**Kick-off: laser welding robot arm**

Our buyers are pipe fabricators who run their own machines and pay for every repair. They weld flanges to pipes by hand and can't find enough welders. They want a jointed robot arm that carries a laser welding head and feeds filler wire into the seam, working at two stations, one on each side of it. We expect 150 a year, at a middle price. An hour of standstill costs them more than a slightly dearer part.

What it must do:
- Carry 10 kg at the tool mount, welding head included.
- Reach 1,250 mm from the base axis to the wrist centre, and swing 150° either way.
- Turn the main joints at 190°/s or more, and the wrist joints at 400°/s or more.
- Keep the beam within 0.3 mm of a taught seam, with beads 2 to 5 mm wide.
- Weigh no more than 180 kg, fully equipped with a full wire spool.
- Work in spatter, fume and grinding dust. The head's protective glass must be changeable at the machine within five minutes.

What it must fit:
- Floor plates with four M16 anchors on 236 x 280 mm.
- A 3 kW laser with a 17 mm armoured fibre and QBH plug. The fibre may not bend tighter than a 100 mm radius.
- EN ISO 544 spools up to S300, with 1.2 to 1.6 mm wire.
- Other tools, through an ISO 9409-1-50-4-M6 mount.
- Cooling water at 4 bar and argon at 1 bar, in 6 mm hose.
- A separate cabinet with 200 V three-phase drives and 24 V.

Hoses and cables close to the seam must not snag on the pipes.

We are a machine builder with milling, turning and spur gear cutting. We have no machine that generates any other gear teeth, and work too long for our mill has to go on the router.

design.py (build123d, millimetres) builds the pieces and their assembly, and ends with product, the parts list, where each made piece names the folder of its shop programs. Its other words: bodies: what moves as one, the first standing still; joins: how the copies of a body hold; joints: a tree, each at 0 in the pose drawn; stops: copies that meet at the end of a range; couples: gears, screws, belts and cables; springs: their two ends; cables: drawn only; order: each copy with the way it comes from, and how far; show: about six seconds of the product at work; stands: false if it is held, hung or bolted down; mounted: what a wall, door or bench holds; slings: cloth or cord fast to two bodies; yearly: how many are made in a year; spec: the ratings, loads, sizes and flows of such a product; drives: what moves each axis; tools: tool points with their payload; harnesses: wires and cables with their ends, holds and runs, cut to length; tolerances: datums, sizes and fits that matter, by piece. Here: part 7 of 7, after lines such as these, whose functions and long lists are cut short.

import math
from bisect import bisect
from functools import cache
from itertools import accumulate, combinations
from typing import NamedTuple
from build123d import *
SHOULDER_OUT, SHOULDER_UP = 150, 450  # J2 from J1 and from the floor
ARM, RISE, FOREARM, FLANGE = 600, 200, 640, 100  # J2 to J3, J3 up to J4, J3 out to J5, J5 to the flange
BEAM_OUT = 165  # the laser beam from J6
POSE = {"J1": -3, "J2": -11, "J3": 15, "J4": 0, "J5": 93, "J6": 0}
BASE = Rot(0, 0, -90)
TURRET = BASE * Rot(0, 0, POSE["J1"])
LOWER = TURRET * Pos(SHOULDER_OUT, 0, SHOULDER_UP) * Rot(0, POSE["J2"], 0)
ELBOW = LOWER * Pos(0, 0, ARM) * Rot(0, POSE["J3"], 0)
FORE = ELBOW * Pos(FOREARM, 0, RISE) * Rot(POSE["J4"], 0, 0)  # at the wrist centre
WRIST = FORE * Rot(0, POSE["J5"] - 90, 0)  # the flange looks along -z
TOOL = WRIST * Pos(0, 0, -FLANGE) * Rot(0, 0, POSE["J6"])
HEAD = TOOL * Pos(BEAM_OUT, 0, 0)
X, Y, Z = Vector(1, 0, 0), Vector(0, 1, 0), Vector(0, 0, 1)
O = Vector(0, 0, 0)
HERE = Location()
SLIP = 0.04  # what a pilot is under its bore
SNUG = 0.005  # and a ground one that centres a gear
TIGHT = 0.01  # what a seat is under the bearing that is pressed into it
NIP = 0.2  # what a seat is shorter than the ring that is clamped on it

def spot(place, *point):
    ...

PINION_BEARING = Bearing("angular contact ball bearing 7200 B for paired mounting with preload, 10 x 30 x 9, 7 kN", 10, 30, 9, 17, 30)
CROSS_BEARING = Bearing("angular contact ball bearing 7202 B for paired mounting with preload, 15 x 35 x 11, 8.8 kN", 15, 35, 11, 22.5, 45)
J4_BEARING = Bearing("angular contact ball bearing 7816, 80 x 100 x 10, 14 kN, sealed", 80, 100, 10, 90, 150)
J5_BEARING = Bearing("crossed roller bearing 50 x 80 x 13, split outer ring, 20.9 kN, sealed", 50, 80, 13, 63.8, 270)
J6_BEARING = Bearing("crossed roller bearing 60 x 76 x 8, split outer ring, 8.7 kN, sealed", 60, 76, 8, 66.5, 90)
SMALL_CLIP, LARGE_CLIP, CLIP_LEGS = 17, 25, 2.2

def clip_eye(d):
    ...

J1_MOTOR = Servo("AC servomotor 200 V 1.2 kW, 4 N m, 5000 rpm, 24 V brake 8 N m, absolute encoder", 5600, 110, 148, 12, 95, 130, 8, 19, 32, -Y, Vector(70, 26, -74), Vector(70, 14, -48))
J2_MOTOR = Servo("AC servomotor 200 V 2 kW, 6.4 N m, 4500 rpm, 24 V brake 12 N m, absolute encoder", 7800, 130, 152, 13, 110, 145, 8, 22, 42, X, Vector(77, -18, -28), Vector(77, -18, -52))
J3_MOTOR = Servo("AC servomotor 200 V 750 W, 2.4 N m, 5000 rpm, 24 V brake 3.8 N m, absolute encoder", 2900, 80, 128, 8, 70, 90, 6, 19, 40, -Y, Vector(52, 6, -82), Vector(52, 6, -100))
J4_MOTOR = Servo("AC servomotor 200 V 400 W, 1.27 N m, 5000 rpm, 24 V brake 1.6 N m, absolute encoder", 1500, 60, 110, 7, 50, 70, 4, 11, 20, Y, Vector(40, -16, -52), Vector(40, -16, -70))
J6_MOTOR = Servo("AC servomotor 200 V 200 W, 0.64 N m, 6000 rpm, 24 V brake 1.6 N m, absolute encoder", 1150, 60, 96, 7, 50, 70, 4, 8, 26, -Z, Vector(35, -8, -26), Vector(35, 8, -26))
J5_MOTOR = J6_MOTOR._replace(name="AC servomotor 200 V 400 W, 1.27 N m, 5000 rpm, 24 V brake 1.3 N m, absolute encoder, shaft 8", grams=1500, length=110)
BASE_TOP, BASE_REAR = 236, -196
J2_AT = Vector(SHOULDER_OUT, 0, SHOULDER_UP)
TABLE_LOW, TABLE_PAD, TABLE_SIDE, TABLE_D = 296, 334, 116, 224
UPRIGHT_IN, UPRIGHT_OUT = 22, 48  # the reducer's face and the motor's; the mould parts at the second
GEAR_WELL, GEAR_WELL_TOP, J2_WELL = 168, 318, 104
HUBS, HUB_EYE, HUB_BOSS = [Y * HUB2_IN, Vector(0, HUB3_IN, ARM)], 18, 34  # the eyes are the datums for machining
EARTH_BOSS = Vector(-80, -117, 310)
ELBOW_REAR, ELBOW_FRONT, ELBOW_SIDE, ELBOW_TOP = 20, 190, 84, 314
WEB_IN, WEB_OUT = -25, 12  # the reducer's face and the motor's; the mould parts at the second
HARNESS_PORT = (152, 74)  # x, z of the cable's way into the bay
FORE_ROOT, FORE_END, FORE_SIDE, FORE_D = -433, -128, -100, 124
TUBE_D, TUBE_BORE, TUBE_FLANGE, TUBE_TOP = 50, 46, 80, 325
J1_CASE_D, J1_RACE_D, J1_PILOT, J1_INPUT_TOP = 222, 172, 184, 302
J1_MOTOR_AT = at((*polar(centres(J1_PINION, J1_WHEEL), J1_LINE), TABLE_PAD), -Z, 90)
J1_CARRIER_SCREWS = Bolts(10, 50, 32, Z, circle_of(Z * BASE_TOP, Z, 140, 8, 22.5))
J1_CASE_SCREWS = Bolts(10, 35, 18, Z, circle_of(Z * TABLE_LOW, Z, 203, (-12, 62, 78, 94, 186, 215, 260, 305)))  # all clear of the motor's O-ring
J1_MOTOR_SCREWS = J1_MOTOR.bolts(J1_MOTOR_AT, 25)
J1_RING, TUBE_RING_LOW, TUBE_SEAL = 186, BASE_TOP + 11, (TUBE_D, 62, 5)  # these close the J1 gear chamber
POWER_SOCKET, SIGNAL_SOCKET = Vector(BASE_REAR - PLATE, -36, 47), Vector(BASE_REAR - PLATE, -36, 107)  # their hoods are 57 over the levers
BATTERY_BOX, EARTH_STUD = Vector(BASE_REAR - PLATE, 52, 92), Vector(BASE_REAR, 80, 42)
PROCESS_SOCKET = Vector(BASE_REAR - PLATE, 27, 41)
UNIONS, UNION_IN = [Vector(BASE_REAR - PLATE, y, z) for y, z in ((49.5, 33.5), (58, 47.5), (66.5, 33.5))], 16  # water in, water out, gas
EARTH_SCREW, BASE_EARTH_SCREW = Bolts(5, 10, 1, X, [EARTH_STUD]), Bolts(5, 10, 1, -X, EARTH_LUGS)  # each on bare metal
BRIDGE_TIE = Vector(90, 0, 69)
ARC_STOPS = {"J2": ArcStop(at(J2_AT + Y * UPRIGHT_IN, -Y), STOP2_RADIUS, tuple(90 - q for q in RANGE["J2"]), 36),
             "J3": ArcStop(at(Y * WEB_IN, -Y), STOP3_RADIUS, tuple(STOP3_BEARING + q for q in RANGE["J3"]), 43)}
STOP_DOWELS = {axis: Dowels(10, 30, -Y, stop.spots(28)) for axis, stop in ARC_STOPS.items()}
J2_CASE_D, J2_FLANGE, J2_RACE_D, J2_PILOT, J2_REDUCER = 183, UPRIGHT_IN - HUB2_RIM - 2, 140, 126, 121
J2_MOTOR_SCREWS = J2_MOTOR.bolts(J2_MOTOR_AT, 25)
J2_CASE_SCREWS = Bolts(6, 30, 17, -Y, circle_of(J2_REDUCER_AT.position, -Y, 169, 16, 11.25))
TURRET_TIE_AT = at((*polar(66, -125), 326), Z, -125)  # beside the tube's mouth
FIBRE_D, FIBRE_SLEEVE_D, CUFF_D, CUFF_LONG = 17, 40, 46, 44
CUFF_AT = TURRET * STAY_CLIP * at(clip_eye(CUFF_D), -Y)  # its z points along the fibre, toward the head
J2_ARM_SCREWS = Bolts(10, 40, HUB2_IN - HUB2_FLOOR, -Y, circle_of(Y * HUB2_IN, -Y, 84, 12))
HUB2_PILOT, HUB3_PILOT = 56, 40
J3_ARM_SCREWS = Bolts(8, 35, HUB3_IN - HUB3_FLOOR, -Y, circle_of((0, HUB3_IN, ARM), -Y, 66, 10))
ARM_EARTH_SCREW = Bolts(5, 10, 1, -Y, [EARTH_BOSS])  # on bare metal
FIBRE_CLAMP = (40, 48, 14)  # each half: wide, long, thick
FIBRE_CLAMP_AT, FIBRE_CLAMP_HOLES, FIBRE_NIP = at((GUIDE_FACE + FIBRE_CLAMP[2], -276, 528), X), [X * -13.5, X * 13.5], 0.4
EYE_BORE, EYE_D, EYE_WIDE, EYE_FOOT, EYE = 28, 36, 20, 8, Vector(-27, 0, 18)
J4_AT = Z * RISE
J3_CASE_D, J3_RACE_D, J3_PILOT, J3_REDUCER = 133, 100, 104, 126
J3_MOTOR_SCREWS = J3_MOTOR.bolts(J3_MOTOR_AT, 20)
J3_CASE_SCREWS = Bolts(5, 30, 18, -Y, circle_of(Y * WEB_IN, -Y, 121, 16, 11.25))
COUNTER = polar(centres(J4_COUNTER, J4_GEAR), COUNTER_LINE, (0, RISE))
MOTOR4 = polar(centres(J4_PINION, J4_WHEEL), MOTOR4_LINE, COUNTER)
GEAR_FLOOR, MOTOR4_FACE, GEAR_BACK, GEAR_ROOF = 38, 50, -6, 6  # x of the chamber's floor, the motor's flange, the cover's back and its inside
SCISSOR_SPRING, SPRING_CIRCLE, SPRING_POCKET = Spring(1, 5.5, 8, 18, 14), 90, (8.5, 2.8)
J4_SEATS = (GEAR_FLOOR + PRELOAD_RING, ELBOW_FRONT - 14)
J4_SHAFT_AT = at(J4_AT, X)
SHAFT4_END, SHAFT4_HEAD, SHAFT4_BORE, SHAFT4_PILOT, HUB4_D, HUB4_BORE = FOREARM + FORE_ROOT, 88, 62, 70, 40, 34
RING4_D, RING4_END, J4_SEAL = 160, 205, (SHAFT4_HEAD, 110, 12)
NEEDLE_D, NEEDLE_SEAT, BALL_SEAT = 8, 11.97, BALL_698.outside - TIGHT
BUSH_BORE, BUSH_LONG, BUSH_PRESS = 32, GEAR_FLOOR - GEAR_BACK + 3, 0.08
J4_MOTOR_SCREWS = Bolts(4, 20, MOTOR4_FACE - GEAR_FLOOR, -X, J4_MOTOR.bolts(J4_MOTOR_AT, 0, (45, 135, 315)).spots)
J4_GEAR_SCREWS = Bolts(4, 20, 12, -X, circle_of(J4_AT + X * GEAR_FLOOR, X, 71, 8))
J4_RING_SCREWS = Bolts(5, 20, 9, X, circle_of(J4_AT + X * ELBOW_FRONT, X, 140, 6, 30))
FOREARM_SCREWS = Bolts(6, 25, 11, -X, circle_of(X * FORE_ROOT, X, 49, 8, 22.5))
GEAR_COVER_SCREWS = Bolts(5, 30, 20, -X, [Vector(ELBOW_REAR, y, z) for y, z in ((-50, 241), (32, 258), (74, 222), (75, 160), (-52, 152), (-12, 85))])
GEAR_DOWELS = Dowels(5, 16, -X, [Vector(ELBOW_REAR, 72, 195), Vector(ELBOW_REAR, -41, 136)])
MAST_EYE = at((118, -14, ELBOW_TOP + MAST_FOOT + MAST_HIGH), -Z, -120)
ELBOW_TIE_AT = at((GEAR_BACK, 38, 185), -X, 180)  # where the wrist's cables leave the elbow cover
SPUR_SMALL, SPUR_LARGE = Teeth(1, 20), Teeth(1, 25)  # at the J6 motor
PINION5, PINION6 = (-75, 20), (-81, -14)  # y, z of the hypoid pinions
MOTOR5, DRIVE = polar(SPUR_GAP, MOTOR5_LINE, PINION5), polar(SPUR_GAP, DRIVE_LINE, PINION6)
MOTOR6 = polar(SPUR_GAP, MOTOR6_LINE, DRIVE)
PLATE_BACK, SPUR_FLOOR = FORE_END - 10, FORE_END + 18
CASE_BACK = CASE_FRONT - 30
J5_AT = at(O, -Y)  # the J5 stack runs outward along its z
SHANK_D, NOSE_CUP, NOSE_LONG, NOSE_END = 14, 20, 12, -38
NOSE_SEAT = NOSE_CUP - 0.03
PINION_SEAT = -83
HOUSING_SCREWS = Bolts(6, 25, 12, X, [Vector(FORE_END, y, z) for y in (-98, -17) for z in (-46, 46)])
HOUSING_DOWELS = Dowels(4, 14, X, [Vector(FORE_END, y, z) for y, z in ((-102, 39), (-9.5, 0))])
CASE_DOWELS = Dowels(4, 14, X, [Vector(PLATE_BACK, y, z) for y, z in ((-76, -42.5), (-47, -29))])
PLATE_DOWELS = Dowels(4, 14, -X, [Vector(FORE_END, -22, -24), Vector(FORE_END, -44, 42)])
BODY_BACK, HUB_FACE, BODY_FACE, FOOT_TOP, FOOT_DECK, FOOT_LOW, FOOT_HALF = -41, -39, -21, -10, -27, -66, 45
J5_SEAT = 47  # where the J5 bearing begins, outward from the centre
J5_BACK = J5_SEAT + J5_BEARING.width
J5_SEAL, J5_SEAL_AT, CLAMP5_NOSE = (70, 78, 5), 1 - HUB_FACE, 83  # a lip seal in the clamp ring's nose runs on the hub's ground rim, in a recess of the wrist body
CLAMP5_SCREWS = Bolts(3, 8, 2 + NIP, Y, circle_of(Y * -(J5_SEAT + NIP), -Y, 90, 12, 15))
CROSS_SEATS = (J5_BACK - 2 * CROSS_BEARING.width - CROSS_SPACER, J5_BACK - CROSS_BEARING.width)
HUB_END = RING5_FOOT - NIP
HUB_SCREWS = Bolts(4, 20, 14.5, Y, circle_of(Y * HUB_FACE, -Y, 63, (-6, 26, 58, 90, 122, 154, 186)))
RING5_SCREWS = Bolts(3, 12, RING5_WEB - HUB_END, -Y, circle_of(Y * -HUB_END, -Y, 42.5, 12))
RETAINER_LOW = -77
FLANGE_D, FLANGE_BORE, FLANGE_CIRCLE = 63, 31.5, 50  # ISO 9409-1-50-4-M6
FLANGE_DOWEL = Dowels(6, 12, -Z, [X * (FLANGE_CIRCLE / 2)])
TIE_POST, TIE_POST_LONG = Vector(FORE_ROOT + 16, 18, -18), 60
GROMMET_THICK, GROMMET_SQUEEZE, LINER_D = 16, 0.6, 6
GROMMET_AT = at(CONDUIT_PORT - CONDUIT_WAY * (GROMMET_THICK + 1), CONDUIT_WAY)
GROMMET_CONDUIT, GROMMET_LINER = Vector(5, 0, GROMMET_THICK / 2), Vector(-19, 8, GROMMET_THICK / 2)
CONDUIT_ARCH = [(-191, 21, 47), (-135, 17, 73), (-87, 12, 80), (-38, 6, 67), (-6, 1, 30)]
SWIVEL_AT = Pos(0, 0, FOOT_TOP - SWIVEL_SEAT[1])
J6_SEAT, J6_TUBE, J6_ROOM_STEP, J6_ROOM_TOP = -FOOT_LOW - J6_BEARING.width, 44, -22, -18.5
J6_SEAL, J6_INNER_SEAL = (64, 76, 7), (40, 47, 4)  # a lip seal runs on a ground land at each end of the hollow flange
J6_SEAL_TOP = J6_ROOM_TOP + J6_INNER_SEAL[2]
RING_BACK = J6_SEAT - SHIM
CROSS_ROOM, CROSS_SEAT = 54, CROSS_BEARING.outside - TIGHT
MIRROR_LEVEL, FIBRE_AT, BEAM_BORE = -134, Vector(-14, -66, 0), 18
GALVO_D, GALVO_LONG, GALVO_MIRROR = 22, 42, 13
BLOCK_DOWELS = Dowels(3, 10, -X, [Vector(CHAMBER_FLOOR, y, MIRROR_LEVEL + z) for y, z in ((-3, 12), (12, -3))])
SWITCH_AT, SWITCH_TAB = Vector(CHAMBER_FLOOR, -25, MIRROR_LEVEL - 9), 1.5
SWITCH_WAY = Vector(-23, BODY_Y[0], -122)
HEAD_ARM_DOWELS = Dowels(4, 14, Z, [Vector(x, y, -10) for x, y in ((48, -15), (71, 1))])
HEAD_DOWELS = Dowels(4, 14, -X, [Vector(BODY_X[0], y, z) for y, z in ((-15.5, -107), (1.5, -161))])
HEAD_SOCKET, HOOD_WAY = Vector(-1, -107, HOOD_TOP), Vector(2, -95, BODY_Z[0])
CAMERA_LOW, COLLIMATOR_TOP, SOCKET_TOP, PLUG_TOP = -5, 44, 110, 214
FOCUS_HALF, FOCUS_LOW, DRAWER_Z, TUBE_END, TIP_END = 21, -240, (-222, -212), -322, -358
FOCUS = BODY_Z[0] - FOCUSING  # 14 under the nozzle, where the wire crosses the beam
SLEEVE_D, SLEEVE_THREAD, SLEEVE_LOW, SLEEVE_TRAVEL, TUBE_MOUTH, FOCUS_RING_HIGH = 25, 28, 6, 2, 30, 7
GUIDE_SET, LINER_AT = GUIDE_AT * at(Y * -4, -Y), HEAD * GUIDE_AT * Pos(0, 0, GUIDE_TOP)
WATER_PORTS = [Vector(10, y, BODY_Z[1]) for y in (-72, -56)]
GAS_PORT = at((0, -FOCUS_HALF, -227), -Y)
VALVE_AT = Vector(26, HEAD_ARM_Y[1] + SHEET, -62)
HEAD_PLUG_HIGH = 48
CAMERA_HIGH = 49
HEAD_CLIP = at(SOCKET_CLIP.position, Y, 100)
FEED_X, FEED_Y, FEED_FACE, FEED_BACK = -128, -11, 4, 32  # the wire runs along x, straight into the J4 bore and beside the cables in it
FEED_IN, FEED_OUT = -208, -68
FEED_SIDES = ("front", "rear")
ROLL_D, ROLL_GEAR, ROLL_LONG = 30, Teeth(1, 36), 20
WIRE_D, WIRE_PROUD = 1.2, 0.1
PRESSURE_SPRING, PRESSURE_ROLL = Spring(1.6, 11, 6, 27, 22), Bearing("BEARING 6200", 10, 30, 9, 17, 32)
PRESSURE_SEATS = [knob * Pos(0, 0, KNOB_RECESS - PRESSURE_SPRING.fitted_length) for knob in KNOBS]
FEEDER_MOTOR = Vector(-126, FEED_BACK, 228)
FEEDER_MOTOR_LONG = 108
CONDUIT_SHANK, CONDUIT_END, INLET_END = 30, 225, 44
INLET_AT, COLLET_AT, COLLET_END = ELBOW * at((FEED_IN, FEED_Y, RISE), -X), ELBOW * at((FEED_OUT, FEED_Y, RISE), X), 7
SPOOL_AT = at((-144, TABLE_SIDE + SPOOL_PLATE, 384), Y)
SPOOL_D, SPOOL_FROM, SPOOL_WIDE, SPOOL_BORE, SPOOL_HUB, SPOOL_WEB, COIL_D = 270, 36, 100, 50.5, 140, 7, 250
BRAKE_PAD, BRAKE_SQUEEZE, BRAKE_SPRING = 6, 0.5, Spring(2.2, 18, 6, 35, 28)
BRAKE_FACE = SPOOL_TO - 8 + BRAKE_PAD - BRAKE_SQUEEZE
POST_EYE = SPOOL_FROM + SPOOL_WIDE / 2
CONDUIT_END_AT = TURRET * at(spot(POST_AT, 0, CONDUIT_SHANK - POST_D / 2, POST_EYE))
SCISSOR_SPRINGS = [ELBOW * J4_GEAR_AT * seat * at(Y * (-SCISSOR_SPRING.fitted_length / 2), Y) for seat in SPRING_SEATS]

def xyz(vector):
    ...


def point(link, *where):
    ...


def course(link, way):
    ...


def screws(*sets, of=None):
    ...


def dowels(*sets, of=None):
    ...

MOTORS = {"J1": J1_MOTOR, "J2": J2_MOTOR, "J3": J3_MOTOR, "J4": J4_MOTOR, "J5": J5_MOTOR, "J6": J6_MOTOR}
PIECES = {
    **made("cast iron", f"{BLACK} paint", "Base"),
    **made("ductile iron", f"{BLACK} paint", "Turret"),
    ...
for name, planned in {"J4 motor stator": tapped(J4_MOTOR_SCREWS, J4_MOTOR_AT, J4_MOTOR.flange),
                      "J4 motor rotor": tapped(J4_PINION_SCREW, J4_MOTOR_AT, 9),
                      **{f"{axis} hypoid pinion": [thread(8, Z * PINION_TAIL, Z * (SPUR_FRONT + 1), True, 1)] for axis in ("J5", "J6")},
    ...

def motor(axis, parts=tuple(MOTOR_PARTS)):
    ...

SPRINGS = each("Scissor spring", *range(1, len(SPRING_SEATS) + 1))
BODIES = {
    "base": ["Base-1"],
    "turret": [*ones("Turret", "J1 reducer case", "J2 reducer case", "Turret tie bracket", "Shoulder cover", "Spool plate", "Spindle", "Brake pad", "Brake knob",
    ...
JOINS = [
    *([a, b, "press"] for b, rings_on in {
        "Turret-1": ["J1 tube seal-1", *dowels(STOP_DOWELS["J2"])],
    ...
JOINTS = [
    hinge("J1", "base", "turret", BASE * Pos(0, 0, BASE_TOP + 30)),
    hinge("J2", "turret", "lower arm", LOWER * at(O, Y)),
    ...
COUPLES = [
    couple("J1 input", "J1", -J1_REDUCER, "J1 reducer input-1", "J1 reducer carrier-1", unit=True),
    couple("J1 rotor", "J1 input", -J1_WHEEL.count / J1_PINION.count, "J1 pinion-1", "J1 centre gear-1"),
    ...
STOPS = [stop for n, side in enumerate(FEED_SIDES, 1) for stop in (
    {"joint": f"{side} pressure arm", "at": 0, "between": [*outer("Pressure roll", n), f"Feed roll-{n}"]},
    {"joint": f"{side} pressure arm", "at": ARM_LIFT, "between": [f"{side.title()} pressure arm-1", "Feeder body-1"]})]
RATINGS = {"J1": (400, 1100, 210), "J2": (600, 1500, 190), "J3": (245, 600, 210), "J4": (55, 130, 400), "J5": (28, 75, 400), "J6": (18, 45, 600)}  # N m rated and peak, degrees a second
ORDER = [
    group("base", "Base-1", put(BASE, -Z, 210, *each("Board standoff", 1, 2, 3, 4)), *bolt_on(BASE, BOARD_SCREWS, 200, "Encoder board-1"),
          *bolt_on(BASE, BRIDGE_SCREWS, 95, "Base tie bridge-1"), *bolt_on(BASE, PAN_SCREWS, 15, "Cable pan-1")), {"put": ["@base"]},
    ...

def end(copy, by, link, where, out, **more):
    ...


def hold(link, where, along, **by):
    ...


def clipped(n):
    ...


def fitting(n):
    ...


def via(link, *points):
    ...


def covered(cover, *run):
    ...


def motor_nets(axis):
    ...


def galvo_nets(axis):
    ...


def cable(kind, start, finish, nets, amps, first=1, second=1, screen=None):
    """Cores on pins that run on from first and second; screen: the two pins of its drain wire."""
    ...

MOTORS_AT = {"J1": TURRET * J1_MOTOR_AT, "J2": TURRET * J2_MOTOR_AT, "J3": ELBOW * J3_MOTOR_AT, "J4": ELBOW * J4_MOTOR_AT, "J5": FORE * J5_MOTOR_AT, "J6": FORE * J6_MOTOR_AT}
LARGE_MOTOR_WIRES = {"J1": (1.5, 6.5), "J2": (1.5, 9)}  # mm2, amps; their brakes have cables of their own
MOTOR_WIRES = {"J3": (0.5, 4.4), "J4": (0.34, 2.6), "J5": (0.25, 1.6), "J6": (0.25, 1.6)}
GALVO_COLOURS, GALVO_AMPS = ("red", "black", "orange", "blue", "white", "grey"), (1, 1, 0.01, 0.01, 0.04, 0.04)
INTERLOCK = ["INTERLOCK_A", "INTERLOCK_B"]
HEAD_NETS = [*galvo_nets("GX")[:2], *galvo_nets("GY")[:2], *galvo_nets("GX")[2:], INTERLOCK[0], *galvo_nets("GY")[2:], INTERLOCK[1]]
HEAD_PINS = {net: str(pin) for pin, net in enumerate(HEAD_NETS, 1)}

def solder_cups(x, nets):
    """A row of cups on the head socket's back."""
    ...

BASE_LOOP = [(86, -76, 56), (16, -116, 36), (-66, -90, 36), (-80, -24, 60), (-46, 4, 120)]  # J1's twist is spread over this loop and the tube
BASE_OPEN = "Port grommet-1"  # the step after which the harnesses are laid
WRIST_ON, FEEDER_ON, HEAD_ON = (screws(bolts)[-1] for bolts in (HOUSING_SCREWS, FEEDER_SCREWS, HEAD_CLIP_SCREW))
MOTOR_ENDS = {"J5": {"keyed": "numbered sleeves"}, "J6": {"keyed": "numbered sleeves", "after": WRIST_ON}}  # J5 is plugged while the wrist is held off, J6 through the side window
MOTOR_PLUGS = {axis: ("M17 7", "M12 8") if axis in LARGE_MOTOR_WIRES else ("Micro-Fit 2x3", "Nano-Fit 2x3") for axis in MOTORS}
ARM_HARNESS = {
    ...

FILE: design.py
    "ends": {"power": end("Connector plate-1", "heavy-duty 42", BASE, POWER_SOCKET + X * 10, X, drawn="Power socket-1", amps=10, keyed="pins here, sleeves in the signal socket", fitted_in_place=True),
             "earth": end(screws(EARTH_SCREW)[0], "ring M5", BASE, EARTH_STUD, Z - Y, row=course(BASE, X)),
             "base earth": end(screws(BASE_EARTH_SCREW)[0], "ring M5", BASE, BASE_EARTH_SCREW.spots[0], Y, row=course(BASE, -X)),
             "bond": end(screws(BASE_EARTH_SCREW)[1], "ring M5", BASE, BASE_EARTH_SCREW.spots[1], -Y, row=course(BASE, -X)),
             "arm earth": end(screws(ARM_EARTH_SCREW)[0], "ring M5", LOWER, EARTH_BOSS, -Z, row=course(LOWER, -Y)),
             "process": end("Process socket-1", "solder", BASE, PROCESS_SOCKET + X * 7, X, pitch=0.7),
             **{name: end(f"Hose union-{n}", "fitting", BASE, p + X * UNION_IN, X) for n, (name, p) in enumerate(zip(("water feed", "water return", "gas feed"), UNIONS), 1)},
             "feeder": end("Feeder motor-1", "M12 power 4", ELBOW, FEEDER_MOTOR + Vector(0, FEEDER_MOTOR_LONG - 10, -32), -Z, fitted_in_place=True, after=FEEDER_ON),
             "head": end("Head socket-1", "M23 17", HEAD, HEAD_SOCKET + Z * HEAD_PLUG_HIGH, Z, drawn="Head plug-1", fitted_in_place=True, after=HEAD_ON),
             "camera": end("Camera-1", "M8 4", HEAD, (-6, 8, CAMERA_LOW + CAMERA_HIGH + 12), Z, fitted_in_place=True, after=HEAD_ON),
             "valve": end("Gas valve-1", "M8 3", TOOL, VALVE_AT + Vector(-11, 33, 0), X, fitted_in_place=True, after=HEAD_ON),
             **{name: fitting(n) for name, n in (("water in", 1), ("water out", 2), ("gas in", 4))},
             **{f"{axis} board": {"board": "Encoder board-1", "ref": axis, "keyed": "numbered sleeves"} for axis in MOTORS},
             **{f"{axis} {use}": end(f"{axis} motor stator-1", plug, MOTORS_AT[axis], where, servo.out, row=course(MOTORS_AT[axis], Y if servo.out.Z else Z), fitted_in_place=True,
                                     **MOTOR_ENDS.get(axis, {}))
                for axis, servo in MOTORS.items() for use, plug, where in zip(("power", "encoder"), MOTOR_PLUGS[axis], (servo.power, servo.signal))}},
    "holds": {"services": hold(BASE, (-100, 56, 44), X),
              "base": hold(BASE, BRIDGE_TIE, -Y, tie="Base tie bridge-1"),
              "encoders": hold(BASE, (48, 40, 122), (-1, 0.3, -0.6)),
              "turret": hold(TURRET * TURRET_TIE_AT, (-52.3, 0, 20), Z, tie="Turret tie bracket-1"),
              **{name: clipped(n) for n, name in enumerate(("shoulder", "arm low", "arm high", "elbow", "table"), 1)},
              "port": hold(ELBOW, (HARNESS_PORT[0], 4, HARNESS_PORT[1]), Y, by="Elbow cable bush-1", after="Elbow cable bush-1"),
              "rear": hold(ELBOW * ELBOW_TIE_AT, (-62, 0, 19), Z, tie="Elbow tie bracket-1"),
              "forearm": hold(FORE, TIE_POST + Vector(48, -9.2, 11.9), X, tie="Tie post-1"),
              "wrist": hold(WRIST * SWIVEL_AT, Z * -8.5, Z, by="Cable swivel-1", after="Cable swivel-1"),
              "arch": hold(HEAD * HEAD_CLIP, clip_eye(SMALL_CLIP), Y, by="Small cable clamp-1", after="Small cable clamp-1")},
    "runs": [covered("ties", "power", 410, *via(BASE, (-90, -10, 36), (-20, 70, 40), (60, 86, 58)), "base"), ["power", 135, "earth"],
             ["power", 70, "base earth"],
             ["bond", 75, "services"],
             ["process", 100, "services"], *([name, 87, "services"] for name in ("water feed", "water return", "gas feed")),
             covered("sleeve", "services", 290, *via(BASE, (-10, 98, 60), (66, 84, 68)), "base"),
             *([f"{axis} board", length, "encoders"] for axis, length in zip(MOTORS, (65, 60, 70, 70, 80, 80))), covered("sleeve", "encoders", 225, *via(BASE, (16, 72, 98), (54, 92, 82)), "base"),
             covered("sleeve", "base", 675, *via(BASE, *BASE_LOOP, (-10, -10, 200), (-8, -11, 300)), "turret"),
             covered("sleeve", "turret", 92, "J1 power"), ["turret", 74, "J1 encoder"],
             covered("sleeve", "turret", 200, *via(TURRET, (-4, -8, 410), (-16, 45, 440)), "J2 power"), ["turret", 225, *via(TURRET, (-14, -20, 400), (-14, 70, 425)), "J2 encoder"],
             covered("braid", "base", 690, *via(BASE, *BASE_LOOP, (8, 4, 200)), *via(TURRET, (8, 4, 305), (8, -30, 343)), "table"),
             ["arm low", 92, "arm earth"],
             covered("braid", "table", 298, *via(TURRET, (80, -128, 338), (158, -106, 376)), "shoulder"),
             covered("braid", "shoulder", 204, "arm low", 184, "arm high", 212, *via(LOWER, (-24, -150, 510)), "elbow"),
             covered("braid", "elbow", 380, *via(ELBOW, (24, -216, 22), (88, -190, 36), (140, -110, 58)), "port"),
             *(covered("sleeve", "port", length, *via(ELBOW, (150, 70, 70), (110, y, 68), (60, y, 58)), f"J3 {use}") for use, y, length in (("power", 95, 235), ("encoder", 108, 245))),
             *(["port", length, *via(ELBOW, (150, 70, 70), (x, 100, 84)), f"J4 {use}"] for use, x, length in (("power", 116, 165), ("encoder", 132, 135))),
             covered("braid", "port", 305, *via(ELBOW, (152, 62, 76), (138, 96, 114), (100, 98, 164), (50, 100, 184)), "rear"),
             ["rear", 300, *via(ELBOW, (-54, 116, 160), (-60, 124, 90), (-92, 128, 50), (-126, 128, 100)), "feeder"],
             covered("braid", "rear", 562, *via(ELBOW, (-72, 102, 186), (-108, 76, 188), (-96, 40, 194), (-66, 16, 199), (-30, 4, RISE), (30, 1, RISE), (210, 1, RISE)), "forearm"),
             *(["forearm", 320, *via(FORE, (-325, 14, 12), (-350, -10, 40), (-345, y - 10, 40), (-290, y - 10, 42), (-220, y, 42)), f"J5 {use}"] for use, y in (("power", -40), ("encoder", -60))),
             *(["forearm", length, *via(FORE, (-325, 10, 20), (x + 16, 6, 44), (x, -25, 32)), f"J6 {use}"] for use, x, length in (("power", -378, 215), ("encoder", -386, 245))),
             covered("sleeve", "forearm", 440, *via(FORE * GROMMET_AT, GROMMET_CONDUIT), *via(FORE, *CONDUIT_ARCH), "wrist"),
             covered("sleeve", "wrist", 428, *via(TOOL, Z * -10, (30, -22, -68), (64, -38, -24), (76, -42, 50), (102, -38, 90)), "arch"),
             ["arch", 292, *via(TOOL, (178, -36, 52), (166, -34, -20), (128, -22, -44), (104, 24, -58)), "gas in"],
             ["arch", 308, *via(TOOL, (174, -31, 54), (160, -30, -12), (124, -18, -36), (94, 42, -56)), "valve"],
             ["arch", 202, *via(TOOL, (182, -56, 58), (172, -100, 0)), "head"],
             ["arch", 192, *via(TOOL, (178, -28, 116), (168, 0, 144)), "camera"],
             *(["arch", 216, *via(TOOL, (184, y, 50), (182, y, 0)), f"water {way}"] for way, y in (("in", -62), ("out", -42)))],
    "wires": [["PE", "power.41", "earth.1", "1.5 mm2 green-yellow"], ["PE", "power.42", "base earth.1", "1.5 mm2 green-yellow"],
              ["PE", "bond.1", "arm earth.1", "1.5 mm2 PTFE flex 600 V green-yellow"]],
    "cables": [*(line for k, (axis, (size, amps)) in enumerate(LARGE_MOTOR_WIRES.items()) for line in (
                   cable(f"4x{size} robot cable 600 V", "power", f"{axis} power", motor_nets(axis)[:4], (amps, amps, amps, 0), 6 * k + 1),
                   cable("2x0.25 robot cable 600 V", "power", f"{axis} power", motor_nets(axis)[4:], (0.9,), 6 * k + 5, 5))),
               *(cable(f"6x{size} robot cable 600 V", "power", f"{axis} power", motor_nets(axis), (amps, amps, amps, 0, 0.6), 6 * k + 1)
                 for k, (axis, (size, amps)) in enumerate(MOTOR_WIRES.items(), len(LARGE_MOTOR_WIRES))),
               *(cable("5x0.14 screened robot cable", f"{axis} board", f"{axis} encoder", ["+5V", "GND", "VBAT", f"{axis}_A", f"{axis}_B"], (0.13, 0.13, 0.01), screen=(6, 6)) for axis in MOTORS),
               cable("4x0.5 robot cable", "power", "feeder", ["FEED+", "FEED-", "TACHO+", "TACHO-"], (3.5, 3.5, 0.01), 37),
               cable("4x0.14 screened robot cable", "process", "head", HEAD_NETS[:4], (1,), screen=(21, 15)),
               *(cable("5x0.14 screened robot cable", "process", "head", HEAD_NETS[pin - 1:pin + 4], (0.04,), pin, pin, screen=(22 + k, 16 + k)) for k, pin in enumerate((5, 10))),
               cable("2x0.14 robot cable", "process", "valve", ["GAS+", "GAS-"], (0.2,), 15),
               cable("4x0.14 screened robot cable", "process", "camera", ["CAM+", "CAM-", "VIDEO+", "VIDEO-"], (0.2, 0.2, 0.01), 17),  # its screen is clamped in both plugs' shells
               *({"kind": f"{colour} PU hose 6x4", "d": 6, "from": start, "to": finish}
                 for colour, start, finish in (("blue", "water feed", "water in"), ("blue", "water return", "water out"), ("white", "gas feed", "gas in")))]}
HARNESSES = [
    ARM_HARNESS,
    {"name": "Nozzle hose", "after": HEAD_ON, "ends": {"valve": fitting(5), "nozzle": fitting(3)},
     "runs": [["valve", 390, *via(TOOL, (50, 34, -4), (86, 30, -12), (112, -6, -40), (120, -45, -100), (122, -62, -170), (138, -70, -222)), "nozzle"]],
     "cables": [{"kind": "white PU hose 6x4", "d": 6, "from": "valve", "to": "nozzle"}]},
    {"name": "Encoder trunk", "after": BASE_OPEN,
     "ends": {"signal": end("Connector plate-1", "heavy-duty 42", BASE, SIGNAL_SOCKET + X * 10, X, drawn="Signal socket-1", amps=10, keyed="sleeves here, pins in the power socket"),
              "board": {"board": "Encoder board-1", "ref": "J7"}},
     "runs": [["signal", 355, *via(BASE, (-90, -80, 110), (-10, -110, 120), (56, -66, 124)), "board"]],
     "cables": [cable("14x0.14 screened cable", "signal", "board", ["+5V_IN", "GND", *(f"{axis}_{line}" for axis in MOTORS for line in "AB")], (0.8, 0.8, 0.01), screen=(15, 15))]},
    {"name": "Battery lead", "after": BASE_OPEN,
     "ends": {"box": end("Battery box-1", "lead", BASE, BATTERY_BOX + X * 8, X), "board": {"board": "Encoder board-1", "ref": "J8"}},
     "runs": [covered("twisted", "box", 510, *via(BASE, (-80, 84, 115), (40, 96, 150), (118, 40, 150), (90, -40, 140)), "board")],
     "wires": [["BAT", "box.1", "board.1", "AWG24 red", 0.01], ["GND", "box.2", "board.2", "AWG24 black", 0.01]]},
    {"name": "Interlock leads", "after": "Thermal switch-1",
     "ends": {"socket": solder_cups(-6, INTERLOCK), "switch": end("Thermal switch-1", "solder", HEAD, SWITCH_AT + Vector(2.5, 0, 13), Z, pitch=5, row=course(HEAD, Y))},
     "runs": [covered("twisted", "socket", 165, *via(HEAD, (-10, -116, -117), (-20, -121, -117), (-24, -108, -120), SWITCH_WAY - Y * 6, SWITCH_WAY, SWITCH_WAY + Y * 14, (-25, -45, -121)), "switch")],
     "wires": [[net, f"socket.{HEAD_PINS[net]}", f"switch.{k}", "AWG28 PTFE violet", 0.04] for k, net in enumerate(INTERLOCK, 1)]},
    *({"name": f"{axis} leads", "after": "Cap gasket-1",
       "ends": {"socket": solder_cups(5 * n - 7, galvo_nets(axis)), "galvo": end(f"Galvo scanner-{n}", "lead", HEAD, where, out, pitch=1)},
       "runs": [covered("twisted", "socket", length, *via(HEAD, *way), "galvo")],
       "wires": [[net, f"socket.{HEAD_PINS[net]}", f"galvo.{k}", f"AWG28 PTFE {colour}", amps] for k, (net, colour, amps) in enumerate(zip(galvo_nets(axis), GALVO_COLOURS, GALVO_AMPS), 1)]}
      for n, axis, where, out, length, way in ((1, "GX", (FIBRE_AT.X, -114, MIRROR_LEVEL - GALVO_D / 2), -Z, 110, [(3, -110, -122), (5, -120, -145), (-3, -118, -162)]),
                                               (2, "GY", (0, FIBRE_AT.Y - GALVO_D / 2, -184), -Y, 160, [(7, -97, -128), (5, -110, -146), (10, -112, -158), (4, -98, -158), HOOD_WAY])))]


def through(body, link, *points, way=None):
    return [[body, point(link, *p), *([course(link, way)] if way else [])] for p in points]


# The laser source's own armoured fibre, and the welding wire with its conduit and liner.
# The fibre comes over the floor in its sleeve, which trails round the base under the spool's sweep as J1 turns. It is clamped on the turret and at the elbow,
# slides in the mast's eye as the wrist draws on its bow, and lies on no radius under 100
FIBRE_SLEEVE = [(-56, -226, 284), (-58, -282, 226), (-52, -322, 150), (-72, -362, 78)]
DRESS = [
    {"d": FIBRE_SLEEVE_D, "finish": "black rubber",
     "through": [*through("turret", CUFF_AT, O, Z * (-CUFF_LONG / 2), way=-Z), *through("turret", TURRET, *FIBRE_SLEEVE),
                 *through("turret", TURRET, (-135, -392, 30), (-225, -396, FIBRE_SLEEVE_D / 2), (-340, -370, FIBRE_SLEEVE_D / 2))]},
    {"d": FIBRE_D, "finish": "black rubber",
     "through": [*through("turret", CUFF_AT, O, Z * (CUFF_LONG / 2), way=Z),
                 *through("turret", TURRET, (57, -125, 308), (114, -128, 346), (146, -143, 432), (155, -157, 540)),
                 *through("lower arm", LOWER, (22, -190, 213), (-6, -242, 356)),
                 *through("lower arm", LOWER * FIBRE_CLAMP_AT, Y * (-FIBRE_CLAMP[1] / 2), Y * (FIBRE_CLAMP[1] / 2), way=Y),
                 *through("elbow", ELBOW, (-24, -294, 112), (-41, -280, 277), (-48, -232, 410), (-26, -172, 510), (5, -129, 558), (51, -86, 589)),
                 *through("elbow", ELBOW * MAST_EYE, EYE, way=Y), *through("elbow", ELBOW, (212, 0, 582), (285, 20, 531), (362, 22, 481), (471, 5, 454), (584, -17, 457)),
                 *through("tool", TOOL, (42, -39, 344), (118, -56, 296)), *through("tool", HEAD, FIBRE_AT + Z * PLUG_TOP, way=-Z)]},
    {"d": 10, "finish": "black rubber",
     "through": [*through("turret", CONDUIT_END_AT, Z * CONDUIT_END, way=Z), *through("turret", TURRET, (-315, 226, 836), (-454, 199, 844), (-636, 149, 847), (-851, 38, 896), (-846, 22, 1015), (-629, 8, 1126)),
                 *through("elbow", ELBOW, (-448, -50, 190)), *through("elbow", INLET_AT, Z * INLET_END, way=-Z)]},
    {"d": LINER_D, "finish": "#f0303c plastic",
     "through": [*through("elbow", COLLET_AT, Z * COLLET_END, way=Z), *through("elbow", ELBOW, (GEAR_FLOOR, FEED_Y, RISE), way=X),
                 *through("forearm", FORE, (FORE_ROOT + 8, -6, 10), way=(1, 0.05, 0)),
                 *through("forearm", FORE * GROMMET_AT, GROMMET_LINER, way=Z), *through("forearm", FORE, (-184, 3, 33), (-104, -1, 52), (-30, -17, 67)),
                 *through("tool", TOOL, (147, 0, 202), (270, 0, 164), (313, 0, 68), (304, 0, -41)), *through("tool", LINER_AT, Z * 17, way=-Z)]},
    {"d": WIRE_D, "finish": "copper", "through": [*through("turret", TURRET * SPOOL_AT, (-COIL_D / 2 - 0.6, -10, POST_EYE)), *through("turret", CONDUIT_END_AT, O, way=Z)]},
    {"d": WIRE_D, "finish": "copper", "through": through("elbow", ELBOW, (FEED_IN + 32, FEED_Y, RISE), (FEED_OUT - 12, FEED_Y, RISE))}]


# ---------------------------------------------------------------- at work: fillet seams on upright pipes at two stations, the filler wire leading
STATIONS, SEAM_AT = (78, -78), Vector(900, 0, 480)
SEAM_D, SEAM_LEAN, SEAM_ARC, SEAM_STEP, SEAM_LIFT = 240, 15, 120, 20, 100


def axes_for(station, bearing, lift=0):
    tool = Rot(0, 0, station) * Pos(SEAM_AT + Z * lift) * Rot(0, 0, bearing) * Pos(0, -SEAM_D / 2, 0) * Rot(SEAM_LEAN, 0, 0) * Pos(-BEAM_OUT, 0, -FOCUS)
    x, y, z = spot(tool, 0, 0, FLANGE)
    out, up, link = math.hypot(x, y) - SHOULDER_OUT, z - SHOULDER_UP, math.hypot(FOREARM, RISE)
    span = math.hypot(out, up)
    j1 = math.degrees(math.atan2(y, x))
    j2 = math.degrees(math.atan2(out, up) - math.acos((ARM**2 + span**2 - link**2) / (2 * ARM * span)))
    j3 = math.degrees(math.acos((span**2 - ARM**2 - link**2) / (2 * ARM * link)) - math.atan2(FOREARM, RISE))
    j4, j5, j6 = ((Rot(0, 0, j1) * Rot(0, j2 + j3, 0)).inverse() * tool).orientation
    return {axis: round(angle - POSE[axis], 1) for axis, angle in zip(POSE, (j1, j2, j3, j4, j5 + 90, j6))}


def wire_fed(length):
    return {"feed shaft": round(math.degrees(2 * length / ROLL_D) * ROLL_GEAR.count / SPUR_SMALL.count), "spool": round(math.degrees(2 * length / COIL_D))}


def weld(n, station):
    """Over the seam's start, down, along it with the wire running, and up."""
    along = [{"move": axes_for(station, done - SEAM_ARC / 2) | wire_fed(math.radians(n * SEAM_ARC + done) * SEAM_D / 2), "seconds": 0.2, "steady": True} for done in range(SEAM_STEP, SEAM_ARC + 1, SEAM_STEP)]
    return [{"move": axes_for(station, -SEAM_ARC / 2, SEAM_LIFT), "seconds": 1}, {"move": axes_for(station, -SEAM_ARC / 2), "seconds": 0.25}, *along,
            {"move": axes_for(station, SEAM_ARC / 2, SEAM_LIFT), "seconds": 0.25}]


SHOW = [*(step for n, station in enumerate(STATIONS) for step in weld(n, station)), {"move": dict.fromkeys(POSE, 0), "seconds": 0.9}]


# ---------------------------------------------------------------- closer than the general tolerance
def seats(*rows, size="H7", position=0.1):
    """Pilots and bearing seats: a point on the axis, and the diameter."""
    return [{"at": xyz(p), "d": d, "size": size, "position": position} for p, d in rows]


def gear_seats(*rows):
    """Those that also set a centre distance."""
    return seats(*rows, size="H6", position=0.04)


def journals(*rows):
    """Ground bearing lands: z and diameter."""
    return [{"at": [0, d / 2, z], "size": "h5", "position": 0.02} for z, d in rows]


def pilots(*rows):
    """Turned spigots and seal lands: z and diameter."""
    return [{"at": [0, d / 2, z], "size": "h7", "position": 0.03} for z, d in rows]


def seal_seats(*rows):
    return seats(*rows, size="H8")


def shoulders(*points, place=0.03):
    return [{"at": xyz(p), "place": place} for p in points]


def pin_holes(*sets, side=-1, on=HERE):
    """The holes that dowels are pressed into; those that they locate with side=1."""
    return [{"at": xyz(spot(on.inverse(), p + pins.way * 3 * side)), "position": 0.04 if side < 0 else 0.03} for pins in sets for p in pins.spots]


def patterns(*sets, side=-1, on=HERE):
    """The tapped holes of bolt circles; their clearance holes with side=1."""
    return [{"at": xyz(spot(on.inverse(), p + bolts.way * 4 * side)), "position": 0.15} for bolts in sets for p in bolts.spots]

TOLERANCES = {name: {"general": "ISO 2768-mK", "features": features} for name, features in {
    "Base": seats((Z * (BASE_TOP - 3), TUBE_D)) + patterns(J1_CARRIER_SCREWS),
    "Turret": seats((Z * (TABLE_LOW + 2), J1_PILOT), (J2_AT + Y * (UPRIGHT_IN + 2), J2_PILOT), (J2_AT + Y * (UPRIGHT_OUT - 2), J2_MOTOR.pilot), (J1_MOTOR_AT.position - Z * 2, J1_MOTOR.pilot))
    + seal_seats((Z * (GEAR_WELL_TOP + 3), TUBE_SEAL[1])) + pin_holes(STOP_DOWELS["J2"]) + patterns(J2_CASE_SCREWS, J2_MOTOR_SCREWS, J1_MOTOR_SCREWS) + patterns(J1_CASE_SCREWS, side=1),
    "Cable tube": pilots((BASE_TOP - 3, TUBE_D - SLIP), (BASE_TOP + 2, TUBE_FLANGE - SLIP), (GEAR_WELL_TOP + 3, TUBE_D)),
    **{f"{axis} stop": pin_holes(STOP_DOWELS[axis], side=1, on=stop.place) for axis, stop in ARC_STOPS.items()},
    "Lower arm": seats((HUBS[0] - Y * 2, HUB2_PILOT), (HUBS[1] - Y * 2, HUB3_PILOT)) + patterns(J2_ARM_SCREWS, J3_ARM_SCREWS, side=1),
    "Elbow housing": seats((Y * (WEB_IN + 2), J3_PILOT), (Y * (WEB_OUT - 2), J3_MOTOR.pilot))
    + gear_seats((J4_AT + X * (J4_SEATS[0] + 5), J4_BEARING.outside - TIGHT), (J4_AT + X * (J4_SEATS[1] + 5), J4_BEARING.outside), ((GEAR_FLOOR + 5, *COUNTER), NEEDLE_SEAT),
                 ((MOTOR4_FACE - 2, *MOTOR4), J4_MOTOR.pilot))
    + shoulders(*((x, 0, RISE + 49) for x in (J4_SEATS[0] + J4_BEARING.width, J4_SEATS[1])), place=0.05) + pin_holes(GEAR_DOWELS, STOP_DOWELS["J3"])
    + patterns(J3_CASE_SCREWS, J3_MOTOR_SCREWS, J4_RING_SCREWS, GEAR_COVER_SCREWS) + patterns(J4_MOTOR_SCREWS, side=1),
    "J4 gear cover": gear_seats(((GEAR_ROOF - 3, *COUNTER), BALL_SEAT)) + seats((J4_AT + X * (GEAR_ROOF - 3), 52)) + pin_holes(GEAR_DOWELS, side=1),
    "J4 countershaft": journals((2, 7.98), (GEAR_FLOOR + 5, NEEDLE_D)),
    "J4 gear": journals((GEAR_FLOOR + 1.5, SHAFT4_BORE - SLIP)) + pilots((GEAR_ROOF - 3, HUB4_D)) + seats((Z * GEAR_ROOF, HUB4_BORE)),
    "J4 bore bush": [{"at": [0, (HUB4_BORE + BUSH_PRESS) / 2, -BUSH_LONG / 2], "size": [0, 0.08]}],
    "J4 seal ring": pilots((ELBOW_FRONT - 2, J4_BEARING.outside - SLIP)) + seal_seats((Z * (RING4_END - 6), J4_SEAL[1])),
    "J4 shaft": journals((J4_SEATS[0] + 5, J4_BEARING.bore)) + shoulders((0, 42, ELBOW_FRONT - 4), place=0.05)
    + pilots((SHAFT4_END + 1.5, SHAFT4_PILOT - SLIP), (RING4_END - 6, SHAFT4_HEAD)) + seats((Z * (GEAR_FLOOR + 2), SHAFT4_BORE), position=0.04) + seats((Z * SHAFT4_END, HUB4_BORE))
    + patterns(FOREARM_SCREWS, side=1, on=Pos(-FOREARM, 0, -RISE) * J4_SHAFT_AT) + patterns(J4_GEAR_SCREWS, on=J4_SHAFT_AT),
    "Forearm": seats((X * (FORE_ROOT + 2), SHAFT4_PILOT)) + patterns(FOREARM_SCREWS, HOUSING_SCREWS) + pin_holes(HOUSING_DOWELS),
    "Motor plate": gear_seats(((PLATE_BACK + 2, *MOTOR5), J5_MOTOR.pilot), ((PLATE_BACK + 3, *DRIVE), BALL_SEAT)) + pin_holes(PLATE_DOWELS, CASE_DOWELS, side=1),
    "J6 gear case": seats(((CASE_BACK + 2.5, *MOTOR6), J6_MOTOR.pilot), size="H8") + gear_seats(((CASE_BACK + 25, *DRIVE), BALL_SEAT)) + pin_holes(CASE_DOWELS),
    "Wrist housing": gear_seats((Y * -(J5_SEAT + 6), J5_BEARING.outside), *(((x, *p), d) for p in (PINION5, PINION6) for x, d in ((PINION_SEAT - 9, PINION_BEARING.outside), (NOSE_END - 6, NOSE_SEAT))))
    + shoulders((38.5, -J5_BACK, 0), (47, -J5_SEAT - NIP, 0)) + pin_holes(PLATE_DOWELS) + pin_holes(HOUSING_DOWELS, side=1) + patterns(CLAMP5_SCREWS),
    "J5 clamp ring": seal_seats((Z * (J5_SEAL_AT + 2), J5_SEAL[1])),
    "J5 hub": journals((J5_SEAT + 6, J5_BEARING.bore), (-HUB_FACE - 1.5, CROSS_ROOM - SNUG)) + pilots((J5_SEAL_AT + 3, J5_SEAL[0]))
    + gear_seats(*((Z * (z + 5), CROSS_SEAT) for z in CROSS_SEATS)) + shoulders((0, 28, J5_SEAT), (0, 24, HUB_END))
    + patterns(HUB_SCREWS, RING5_SCREWS, on=J5_AT),
    "Cross bevel gear": journals((CROSS_SEATS[1], CROSS_BEARING.bore)),
    "Ring bevel gear": seats((Z * (RING_BACK - 10), J6_TUBE), size="H6", position=0.02),
    "J6 retainer": seal_seats((Z * (RETAINER_LOW + 3), J6_SEAL[1])),
    "Wrist body": seal_seats((Z * (J6_SEAL_TOP - 2), J6_INNER_SEAL[1]))
    + gear_seats((Y * (HUB_FACE + 2), CROSS_ROOM), (Z * (FOOT_LOW + 4), J6_BEARING.outside)) + shoulders((36, 0, -J6_SEAT), (42, 0, FOOT_LOW + NIP)) + patterns(HUB_SCREWS, side=1),
    "Tool flange": journals((FLANGE + FOOT_LOW + 4, J6_BEARING.bore), (FLANGE - RING_BACK + 10, J6_TUBE - SNUG)) + pilots((FLANGE + RETAINER_LOW + 5, J6_SEAL[0]), (FLANGE + J6_ROOM_TOP, J6_INNER_SEAL[0]))
    + seats((Z * 3, FLANGE_BORE), position=0.04) + shoulders((0, 31, FLANGE + FOOT_LOW), (0, 29, FLANGE - RING_BACK - NIP)) + pin_holes(FLANGE_DOWEL),
    "Flange adapter": pilots((2, FLANGE_BORE - SLIP)) + pin_holes(FLANGE_DOWEL, HEAD_ARM_DOWELS, side=1),
    "Head arm": pin_holes(HEAD_ARM_DOWELS) + pin_holes(HEAD_DOWELS, side=1, on=Pos(-BEAM_OUT, 0, 0)),
    "Head body": pin_holes(HEAD_DOWELS) + pin_holes(BLOCK_DOWELS, side=1),
    "Collimator tube": seats((Z * (TUBE_MOUTH - 4), SLEEVE_D), position=0.05),
    "Focus sleeve": pilots((TUBE_MOUTH - 3, SLEEVE_D - 0.02)),
    "Mirror block": pin_holes(BLOCK_DOWELS)}.items()}
TOLERANCES["together"] = [["Turret", "J2 stop"], ["Elbow housing", "J3 stop"]]  # each stop is bolted on, and its dowel holes are then reamed through both

product = {
    "name": "Laser welding robot arm",
    "yearly": 150,
    "pieces": PIECES,
    "bodies": {name: copies + screws(of=name) + dowels(of=name) for name, copies in BODIES.items()},
    "joins": JOINS,
    "joints": JOINTS,
    "stops": STOPS,
    "couples": COUPLES,
    "slings": [["Wrist conduit-1", "forearm", "wrist"]],
    "springs": [*({"copy": copy, "from": ["forearm", point(place, O)], "to": ["J4 scissor", point(place, Z * SCISSOR_SPRING.fitted_length)]} for copy, place in zip(SPRINGS, SCISSOR_SPRINGS)),
                *({"copy": f"Pressure spring-{n}", "from": [f"{side} pressure arm", point(ELBOW * seat, O)], "to": [f"{side} knob", point(ELBOW * seat, Z * PRESSURE_SPRING.fitted_length)]}
                  for n, (side, seat) in enumerate(zip(FEED_SIDES, PRESSURE_SEATS), 1)),
                {"copy": "Brake spring-1", "from": ["turret", point(TURRET * SPOOL_AT, Z * (BRAKE_FACE - BRAKE_SPRING.fitted_length))], "to": ["turret", point(TURRET * SPOOL_AT, Z * BRAKE_FACE)]}],
    "drives": [*({"joint": axis, "by": motor(axis, ("stator", "rotor")), "rated": rated, "peak": peak, "speed": speed, "brake": True, **({"with": "J5"} if axis == "J6" else {})}
                 for axis, (rated, peak, speed) in RATINGS.items()),
               {"joint": "feed shaft", "by": ["Feeder body-1", "Feeder shaft-1"], "rated": 2.2, "peak": 6, "speed": 1200, "brake": False}],
    "tools": [{"on": "Tool flange-1", "at": xyz(TOOL.position), "payload_kg": 10}],
    "order": ORDER,
    "harnesses": HARNESSES,
    "cables": DRESS,
    "show": SHOW,
    "stands": False,
    "mounted": ["Base-1"],
    "tolerances": TOLERANCES,
    "spec": {"grams": 160000,  # 130 kg of arm; head, feeder, mast and full spool estimated at 30 kg
             "flows": [{"of": "water", "bar": 4, "in": point(HEAD, WATER_PORTS[0] - Z * 7), "out": point(HEAD, WATER_PORTS[1] - Z * 7), "bore": 3},
                       {"of": "argon", "bar": 1, "in": point(HEAD * GAS_PORT, Z * -7), "out": point(HEAD, Z * (TIP_END + 2)), "bore": 3}]}}
